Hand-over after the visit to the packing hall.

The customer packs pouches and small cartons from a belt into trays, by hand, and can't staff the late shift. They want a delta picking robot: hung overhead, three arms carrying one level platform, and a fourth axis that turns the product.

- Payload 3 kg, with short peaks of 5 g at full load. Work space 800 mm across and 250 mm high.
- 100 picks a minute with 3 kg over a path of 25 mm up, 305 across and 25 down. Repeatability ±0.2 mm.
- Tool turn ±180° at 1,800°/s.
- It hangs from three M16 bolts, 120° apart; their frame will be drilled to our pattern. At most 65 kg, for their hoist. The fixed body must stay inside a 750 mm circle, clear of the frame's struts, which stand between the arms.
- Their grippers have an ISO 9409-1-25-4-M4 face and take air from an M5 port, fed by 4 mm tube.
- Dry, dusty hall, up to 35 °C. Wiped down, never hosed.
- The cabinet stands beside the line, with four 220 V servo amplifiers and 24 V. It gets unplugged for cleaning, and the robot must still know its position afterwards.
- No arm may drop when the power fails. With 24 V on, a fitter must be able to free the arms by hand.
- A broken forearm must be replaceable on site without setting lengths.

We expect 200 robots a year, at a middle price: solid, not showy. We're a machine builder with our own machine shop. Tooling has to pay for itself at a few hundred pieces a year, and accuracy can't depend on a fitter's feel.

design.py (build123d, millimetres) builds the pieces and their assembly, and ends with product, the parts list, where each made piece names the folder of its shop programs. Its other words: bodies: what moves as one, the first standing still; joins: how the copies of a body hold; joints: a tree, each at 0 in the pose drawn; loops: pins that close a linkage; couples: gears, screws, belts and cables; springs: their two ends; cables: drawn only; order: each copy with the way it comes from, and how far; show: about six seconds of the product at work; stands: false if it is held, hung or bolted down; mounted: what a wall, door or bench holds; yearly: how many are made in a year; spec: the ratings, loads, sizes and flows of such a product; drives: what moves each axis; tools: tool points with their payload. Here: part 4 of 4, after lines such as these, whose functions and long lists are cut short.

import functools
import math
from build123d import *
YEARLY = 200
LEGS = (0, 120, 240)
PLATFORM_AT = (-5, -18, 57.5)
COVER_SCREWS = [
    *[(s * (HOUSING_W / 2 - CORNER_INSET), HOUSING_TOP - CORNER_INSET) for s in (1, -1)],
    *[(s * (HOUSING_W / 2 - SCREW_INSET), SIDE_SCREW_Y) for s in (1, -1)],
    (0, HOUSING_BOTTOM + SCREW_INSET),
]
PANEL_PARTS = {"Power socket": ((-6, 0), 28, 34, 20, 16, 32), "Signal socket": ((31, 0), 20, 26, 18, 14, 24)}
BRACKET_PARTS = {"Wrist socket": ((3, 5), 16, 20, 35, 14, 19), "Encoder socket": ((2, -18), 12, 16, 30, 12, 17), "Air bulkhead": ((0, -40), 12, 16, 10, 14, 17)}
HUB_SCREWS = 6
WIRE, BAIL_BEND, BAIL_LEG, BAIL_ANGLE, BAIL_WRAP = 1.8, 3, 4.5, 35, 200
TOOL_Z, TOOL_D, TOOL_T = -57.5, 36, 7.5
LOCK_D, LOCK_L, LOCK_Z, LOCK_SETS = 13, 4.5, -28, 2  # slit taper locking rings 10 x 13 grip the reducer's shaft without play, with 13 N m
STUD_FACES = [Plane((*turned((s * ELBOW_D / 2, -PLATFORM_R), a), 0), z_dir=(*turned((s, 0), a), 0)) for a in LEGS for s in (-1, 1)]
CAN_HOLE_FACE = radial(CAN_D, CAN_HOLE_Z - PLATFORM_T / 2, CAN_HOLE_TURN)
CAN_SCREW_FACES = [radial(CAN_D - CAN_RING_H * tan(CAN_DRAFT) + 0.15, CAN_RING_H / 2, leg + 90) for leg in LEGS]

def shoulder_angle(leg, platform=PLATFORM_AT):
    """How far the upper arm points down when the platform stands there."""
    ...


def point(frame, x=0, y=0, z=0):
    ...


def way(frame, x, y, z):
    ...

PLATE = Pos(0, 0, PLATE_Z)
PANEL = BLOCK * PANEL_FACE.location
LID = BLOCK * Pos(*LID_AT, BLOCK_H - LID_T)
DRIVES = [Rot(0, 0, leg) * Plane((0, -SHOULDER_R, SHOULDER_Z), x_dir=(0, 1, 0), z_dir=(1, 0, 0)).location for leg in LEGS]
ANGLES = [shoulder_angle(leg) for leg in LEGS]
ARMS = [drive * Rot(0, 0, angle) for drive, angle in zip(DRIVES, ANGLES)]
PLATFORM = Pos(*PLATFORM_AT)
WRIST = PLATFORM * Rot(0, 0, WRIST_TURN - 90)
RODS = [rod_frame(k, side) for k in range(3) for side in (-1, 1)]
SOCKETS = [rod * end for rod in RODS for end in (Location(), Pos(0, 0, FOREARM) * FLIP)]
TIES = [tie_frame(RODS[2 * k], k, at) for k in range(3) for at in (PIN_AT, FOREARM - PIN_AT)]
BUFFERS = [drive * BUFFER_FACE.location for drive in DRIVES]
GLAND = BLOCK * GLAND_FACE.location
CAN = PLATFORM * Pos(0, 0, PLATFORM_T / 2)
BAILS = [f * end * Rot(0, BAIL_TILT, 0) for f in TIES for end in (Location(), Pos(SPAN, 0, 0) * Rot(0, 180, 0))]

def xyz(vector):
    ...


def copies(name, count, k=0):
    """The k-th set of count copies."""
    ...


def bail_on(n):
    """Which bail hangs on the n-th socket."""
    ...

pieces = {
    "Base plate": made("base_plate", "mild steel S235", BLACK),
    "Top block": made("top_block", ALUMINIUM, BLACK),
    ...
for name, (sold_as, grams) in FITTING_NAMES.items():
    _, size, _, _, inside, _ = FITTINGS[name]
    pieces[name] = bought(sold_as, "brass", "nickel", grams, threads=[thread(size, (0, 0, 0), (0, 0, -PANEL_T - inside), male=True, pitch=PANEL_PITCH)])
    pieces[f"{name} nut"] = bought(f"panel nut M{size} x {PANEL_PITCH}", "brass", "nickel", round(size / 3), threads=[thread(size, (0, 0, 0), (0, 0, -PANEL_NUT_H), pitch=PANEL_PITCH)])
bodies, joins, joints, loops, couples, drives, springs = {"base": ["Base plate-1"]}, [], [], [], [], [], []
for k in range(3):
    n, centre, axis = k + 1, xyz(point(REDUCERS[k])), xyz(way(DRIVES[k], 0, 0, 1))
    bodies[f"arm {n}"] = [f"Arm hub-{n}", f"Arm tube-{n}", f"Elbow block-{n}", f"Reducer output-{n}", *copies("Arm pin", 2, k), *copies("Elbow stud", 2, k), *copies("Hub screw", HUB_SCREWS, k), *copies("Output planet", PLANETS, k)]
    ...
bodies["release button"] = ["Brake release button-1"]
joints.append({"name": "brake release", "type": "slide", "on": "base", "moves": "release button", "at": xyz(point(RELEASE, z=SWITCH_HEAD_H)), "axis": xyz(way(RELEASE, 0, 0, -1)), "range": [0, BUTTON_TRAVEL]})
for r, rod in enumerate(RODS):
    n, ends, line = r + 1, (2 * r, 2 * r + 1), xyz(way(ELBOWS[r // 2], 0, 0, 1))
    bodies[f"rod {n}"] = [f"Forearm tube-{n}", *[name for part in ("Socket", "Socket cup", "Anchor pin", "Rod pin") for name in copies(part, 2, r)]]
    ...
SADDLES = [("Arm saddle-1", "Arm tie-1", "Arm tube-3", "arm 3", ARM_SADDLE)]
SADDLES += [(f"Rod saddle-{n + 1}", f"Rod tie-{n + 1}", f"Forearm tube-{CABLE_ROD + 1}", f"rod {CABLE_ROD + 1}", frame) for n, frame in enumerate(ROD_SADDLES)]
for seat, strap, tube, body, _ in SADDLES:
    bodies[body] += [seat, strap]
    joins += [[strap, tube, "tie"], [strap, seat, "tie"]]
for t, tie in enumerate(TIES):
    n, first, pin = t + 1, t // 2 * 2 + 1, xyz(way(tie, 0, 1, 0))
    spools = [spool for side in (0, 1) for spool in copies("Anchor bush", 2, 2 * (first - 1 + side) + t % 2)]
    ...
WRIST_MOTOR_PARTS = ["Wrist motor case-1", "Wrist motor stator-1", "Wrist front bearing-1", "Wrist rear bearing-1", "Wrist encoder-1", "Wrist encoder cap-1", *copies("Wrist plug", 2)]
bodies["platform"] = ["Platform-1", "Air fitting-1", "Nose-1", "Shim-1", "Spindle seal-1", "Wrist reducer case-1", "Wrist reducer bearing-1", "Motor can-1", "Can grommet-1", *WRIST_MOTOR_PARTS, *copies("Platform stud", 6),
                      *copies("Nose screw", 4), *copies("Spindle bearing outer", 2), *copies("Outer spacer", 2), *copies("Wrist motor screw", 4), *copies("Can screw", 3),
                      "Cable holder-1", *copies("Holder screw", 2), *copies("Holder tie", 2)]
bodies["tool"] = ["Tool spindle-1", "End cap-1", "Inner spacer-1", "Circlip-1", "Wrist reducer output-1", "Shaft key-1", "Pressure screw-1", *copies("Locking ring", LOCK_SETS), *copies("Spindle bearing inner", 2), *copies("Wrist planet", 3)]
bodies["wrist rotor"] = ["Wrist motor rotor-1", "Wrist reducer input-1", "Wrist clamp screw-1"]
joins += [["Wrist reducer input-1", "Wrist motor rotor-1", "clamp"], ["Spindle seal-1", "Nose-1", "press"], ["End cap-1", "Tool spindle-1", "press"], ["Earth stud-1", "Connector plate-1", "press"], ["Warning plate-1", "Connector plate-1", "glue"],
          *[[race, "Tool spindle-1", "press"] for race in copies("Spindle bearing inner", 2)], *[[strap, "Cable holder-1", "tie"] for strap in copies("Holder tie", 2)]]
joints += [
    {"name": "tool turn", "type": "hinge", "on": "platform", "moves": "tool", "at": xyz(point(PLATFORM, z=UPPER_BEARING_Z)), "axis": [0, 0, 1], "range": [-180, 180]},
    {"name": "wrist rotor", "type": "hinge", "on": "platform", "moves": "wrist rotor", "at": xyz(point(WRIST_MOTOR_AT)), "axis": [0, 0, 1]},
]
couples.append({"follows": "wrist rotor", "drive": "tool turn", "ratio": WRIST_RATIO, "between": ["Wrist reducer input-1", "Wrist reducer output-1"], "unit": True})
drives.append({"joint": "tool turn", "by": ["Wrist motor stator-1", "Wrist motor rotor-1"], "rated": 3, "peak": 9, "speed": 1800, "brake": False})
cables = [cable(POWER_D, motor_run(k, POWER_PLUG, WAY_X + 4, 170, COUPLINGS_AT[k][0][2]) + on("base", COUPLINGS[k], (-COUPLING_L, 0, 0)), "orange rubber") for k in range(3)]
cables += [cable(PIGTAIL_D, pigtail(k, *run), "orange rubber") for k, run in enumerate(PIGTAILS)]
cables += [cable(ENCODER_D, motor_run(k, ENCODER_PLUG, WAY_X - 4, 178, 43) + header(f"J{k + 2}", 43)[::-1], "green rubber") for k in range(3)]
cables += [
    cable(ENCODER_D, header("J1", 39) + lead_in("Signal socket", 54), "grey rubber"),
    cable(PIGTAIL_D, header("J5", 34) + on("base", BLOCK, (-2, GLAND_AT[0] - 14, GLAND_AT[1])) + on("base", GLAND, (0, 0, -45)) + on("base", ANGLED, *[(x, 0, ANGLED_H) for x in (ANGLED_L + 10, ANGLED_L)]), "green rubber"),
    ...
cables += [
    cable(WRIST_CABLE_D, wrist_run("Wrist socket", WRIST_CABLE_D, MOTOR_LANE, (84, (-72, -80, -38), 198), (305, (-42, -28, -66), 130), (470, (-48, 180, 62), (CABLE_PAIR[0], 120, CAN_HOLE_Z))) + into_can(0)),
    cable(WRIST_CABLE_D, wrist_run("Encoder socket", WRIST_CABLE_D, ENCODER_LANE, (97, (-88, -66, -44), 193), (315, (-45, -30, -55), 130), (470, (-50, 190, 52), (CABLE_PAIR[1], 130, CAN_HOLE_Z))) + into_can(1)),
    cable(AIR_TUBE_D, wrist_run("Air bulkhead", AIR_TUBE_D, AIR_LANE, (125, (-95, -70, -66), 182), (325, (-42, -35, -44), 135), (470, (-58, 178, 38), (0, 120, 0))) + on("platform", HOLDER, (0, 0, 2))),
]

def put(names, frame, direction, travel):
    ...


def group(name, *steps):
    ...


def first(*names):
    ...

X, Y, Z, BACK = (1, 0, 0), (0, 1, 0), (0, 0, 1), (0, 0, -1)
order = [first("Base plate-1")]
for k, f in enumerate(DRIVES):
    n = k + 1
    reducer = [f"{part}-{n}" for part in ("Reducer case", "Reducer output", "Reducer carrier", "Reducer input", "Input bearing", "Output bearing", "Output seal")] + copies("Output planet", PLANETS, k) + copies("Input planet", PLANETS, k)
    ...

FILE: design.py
order += [
    put(copies("Standoff", 4), PLATE, Z, 15), put("Junction board-1", PLATE, Z, 15), put(copies("Board screw", 4), PLATE, Z, 15),
    put("Earth terminal-1", PLATE, Z, 15), put("Earth washer-1", PLATE, Z, 15), put("Earth screw-1", PLATE, Z, 20),
    *[put([f"Lead plug-{n}", f"Lead socket-{n}"], PLATE, Z, 15) for n in (1, 2, 3)],
    group("top block", first("Top block-1"), put("Foot seal-1", PLATE, BACK, 10), put("Lid seal-1", PLATE, Z, 10), put("Panel gasket-1", PANEL, Z, 10), put("Cable gland-1", GLAND, Z, 15)),
    put("@top block", PLATE, Z, 45), put(copies("Block screw", 3), PLATE, Z, 80),
    group("panel", first("Connector plate-1"), put("Earth stud-1", PANEL, Z, 15), put([f"{name}-1" for name in PANEL_PARTS], PANEL, Z, 30), put([f"{name} nut-1" for name in PANEL_PARTS], PANEL, BACK, 25),
          put(["Brake release switch-1", "Brake release button-1"], PANEL, Z, 30), put("Brake release nut-1", PANEL, BACK, 30),
          put("Earth terminal-2", PANEL, BACK, 30), put("Earth nut-1", PANEL, BACK, 30), put("Warning plate-1", PANEL, Z, 15)),
    put("@panel", PANEL, Z, 40), put(copies("Panel screw", 4), PANEL, Z, 20), put("Service lid-1", LID, Z, 15), put(copies("Lid screw", 4), LID, Z, 15),
    put("Harness bracket-1", PLATE, Z, 15), put(copies("Bracket screw", 2), PLATE, Z, 20),
    put([f"{name}-1" for name in BRACKET_PARTS], PLATE, BACK, 30), put([f"{name} nut-1" for name in BRACKET_PARTS], PLATE, Z, 25), put("Encoder lead plug-1", PLATE, Z, 15),
]
for k, f in enumerate(ARMS):
    n, outward = k + 1, (-1, 0, 0)
    order += [
        put(f"Stop bracket-{n}", DRIVES[k], outward, 20), put(copies("Stop bracket screw", 2, k), DRIVES[k], outward, 45), put(f"Stop buffer-{n}", BUFFERS[k], Z, 20), put(f"Buffer screw-{n}", BUFFERS[k], Z, 50),
        group(f"upper arm {n}", first(f"Arm hub-{n}"), put(f"Arm pin-{2 * k + 1}", f, (0, -1, 0), 15), put(f"Arm tube-{n}", f, outward, 45), put(f"Elbow block-{n}", f, outward, 30), put(f"Arm pin-{2 * k + 2}", f, (0, -1, 0), 15),
              put(f"Elbow stud-{2 * k + 1}", f, BACK, 20), put(f"Elbow stud-{2 * k + 2}", f, Z, 20)),
        {"put": [f"@upper arm {n}"], "path": [xyz(way(f, *BACK) * 17), xyz(way(f, 0, -1, 0) * 150)]},
        put(copies("Hub screw", HUB_SCREWS, k), f, BACK, 55),
    ]
for k, f in enumerate(DRIVES):
    order += [
        group(f"cover {k + 1}", first(f"Motor cover-{k + 1}"), put(copies("Cover sleeve", len(COVER_SCREWS), k), f, BACK, 10), put(f"Cover gasket-{k + 1}", f, BACK, 10)),
        put(f"@cover {k + 1}", f, Z, 125),
        put(copies("Cover screw", len(COVER_SCREWS), k), f, Z, 135),
    ]
order += [
    group("nose", first("Nose-1"), put(["Spindle bearing inner-1", "Spindle bearing outer-1"], PLATFORM, Z, 45), put(["Inner spacer-1", "Outer spacer-1"], PLATFORM, Z, 40),
          put(["Spindle bearing inner-2", "Spindle bearing outer-2"], PLATFORM, Z, 35), put("Spindle seal-1", PLATFORM, BACK, 15), put("Tool spindle-1", PLATFORM, BACK, 40),
          put("Circlip-1", PLATFORM, Z, 25), put("Outer spacer-2", PLATFORM, Z, 25), put("Shim-1", PLATFORM, Z, 20)),
    group("wrist drive", first("Wrist reducer case-1", "Wrist reducer output-1", "Wrist reducer input-1", "Wrist reducer bearing-1", *copies("Wrist planet", 3)),
          put([*WRIST_MOTOR_PARTS, "Wrist motor rotor-1"], WRIST, Z, 30), put(copies("Wrist motor screw", 4), WRIST, Z, 65), put("Wrist clamp screw-1", WRIST, Y, 35), put("Shaft key-1", WRIST, X, 10)),
    group("can", first("Motor can-1"), put("Can grommet-1", CAN * CAN_HOLE_FACE.location, Z, 15)),
    group("platform", first("Platform-1"), *[put(f"Platform stud-{n + 1}", face.location, Z, 20) for n, face in enumerate(STUD_FACES)], put("@wrist drive", PLATFORM, Z, 55),
          put("@nose", PLATFORM, BACK, 40), put(copies("Nose screw", 4), PLATFORM, BACK, 75), *[put(lock, PLATFORM, BACK, 35) for lock in copies("Locking ring", LOCK_SETS)],
          put("Pressure screw-1", PLATFORM, BACK, 25), put("End cap-1", PLATFORM, BACK, 15), put("@can", PLATFORM, Z, 100),
          *[put(f"Can screw-{n + 1}", face.location, Z, 20) for n, face in enumerate(CAN_SCREW_FACES)], put("Air fitting-1", PLATFORM, Y, 20),
          put("Cable holder-1", PLATFORM, Y, 20), put(copies("Holder screw", 2), PLATFORM, Y, 15)),
]
for r in range(len(RODS)):
    steps = [first(f"Forearm tube-{r + 1}")]
    for e in (2 * r, 2 * r + 1):
        f, n, hook = SOCKETS[e], e + 1, BAILS[bail_on(e)] * Rot(0, (BAIL_WRAP - 180) / 2, 0)
        order.append(group(f"socket {n}", first(f"Socket-{n}"), put(f"Socket cup-{n}", f, X, 20), put(f"Rod pin-{n}", f, X, 20), put(f"Anchor pin-{n}", f, Y, 40),
                           put(f"Anchor bush-{2 * e + 1}", f, (0, -1, 0), 15), put(f"Anchor bush-{2 * e + 2}", f, Y, 15),
                           {"put": [f"Bail-{bail_on(e) + 1}"], "path": [xyz(way(hook, -1, 0, 0) * 6), xyz(way(hook, *Z) * 11), xyz(way(hook, *X) * 35)]}))
        steps.append(put(f"@socket {n}", f, BACK, 35))
    order += [group(f"rod {r + 1}", *steps), put(f"@rod {r + 1}", RODS[r], (-1, 0, 0), 12)]
    if not r:
        order.append(put("@platform", RODS[0], X, 20))
order += [put(f"Tension spring-{t + 1}", tie, Z if t % 2 else BACK, 10) for t, tie in enumerate(TIES)]  # stretched and hooked on the bails
for seat, strap, *_, frame in SADDLES:
    order += [put(seat, frame, Y, 15), {"put": [strap], "in_place": "tied"}]
order.append({"put": copies("Holder tie", 2), "in_place": "tied"})


def reach_to(x, y, z, turn, seconds):
    move = {f"shoulder {k + 1}": round(shoulder_angle(leg, (x, y, z)) - ANGLES[k], 1) for k, leg in enumerate(LEGS)}
    return {"move": {**move, "tool turn": turn}, "seconds": seconds}


PICK, PLACE, BELT_Z, CARRY_Z = (-300, -60), (300, 60), -150, -10

product = {
    "name": "Four-axis delta picking robot",
    "yearly": YEARLY,
    "pieces": pieces,
    "bodies": bodies,
    "joins": joins,
    "joints": joints,
    "loops": loops,
    "couples": couples,
    "springs": springs,
    "drives": drives,
    "tools": [{"on": "Tool spindle-1", "at": xyz(point(PLATFORM, z=TOOL_Z)), "payload_kg": 3}],
    # Rails, all from the cabinet: four servo amplifiers give 220 V three-phase; 24 V 1.5 A for the brakes; 5 V 0.6 A for the encoders. It fuses each rail.
    # Stop button: the amplifiers brake the arms, then the brakes close and the drives are cut. If the mains fail, the amplifiers short the windings while the brakes close.
    # Shoulder motors 1 to 3: amplifiers 1 to 3, 4.8 A rated and 15 A peak, by the power socket, a coupling and an orange cable each (4 x 0.75 with earth, and two brake cores).
    # A shoulder motor's heat, 55 W at 45 N m rms, goes by its flange, the adapter and the filler into housing and base plate; it runs about 50 K over the room, as on the sink that it is rated on.
    # Each amplifier's overload guard is set to those 45 N m, and its torque limit to 130, under the reducer's 133. A 25/305/25 mm cycle with 3 kg takes 0.5 s, at 41 N m rms.
    # Each amplifier watches its own encoder's speed and limits: it brakes ahead of a limit, and at the limit cuts the drive and closes the brake, so no motor drives into a stop.
    # Brakes 1 to 3: 24 V 0.4 A each from the amplifier's brake output, or from the release button by a 2 A fuse, J7, diodes and J6. A 33 V suppressor on each coil lets it close in about 20 ms.
    # Encoders 1 to 3: the amplifiers' encoder inputs, by the signal socket, J1, J2 to J4 and a green cable each.
    # Fourth motor: amplifier 4, 1.1 A rated and 3.3 A peak, by the wrist socket and a screened cable of its own (4 x 0.34 with earth, 300 V).
    # Fourth encoder: amplifier 4's encoder input, by the signal socket, J1, J5, a lead through the gland, the encoder socket and a screened cable of its own (three twisted pairs).
    # Encoder backup: the 3.6 V cell on the board, behind a fuse and a diode, by J2 to J5. It never leaves the robot, so all four axes keep their zero when the cabinet is unplugged.
    # Earth: power socket to a bare spot on the base plate and to the connector plate's stud; each motor by its cable. Tool air: bulkhead to the platform's port.
    "cables": cables,
    "order": order,
    "show": [
        reach_to(*PICK, CARRY_Z, -90, 0.9), reach_to(*PICK, BELT_Z, -90, 0.5), reach_to(*PICK, CARRY_Z, -90, 0.5), reach_to(0, 0, CARRY_Z + 60, 30, 0.7),
        reach_to(*PLACE, CARRY_Z, 150, 0.7), reach_to(*PLACE, BELT_Z, 150, 0.5), reach_to(*PLACE, CARRY_Z, 150, 0.5), reach_to(0, -300, CARRY_Z - 60, 0, 0.9), reach_to(*PLATFORM_AT, 0, 0.8),
    ],
    "stands": False,
    "mounted": ["Base plate-1"],
    "spec": {
        "grams": 55000,
        "mates": [["Tool spindle-1", "PCD 25"], ["Base plate-1", "M16"], ["Platform-1", "M5"]],
        "loads": [{"on": "Tool spindle-1", "newtons": 180, "way": [0, 0, -1], "at": xyz(point(PLATFORM, z=TOOL_Z))}],  # 3 kg lifted at 5 g
    },
}
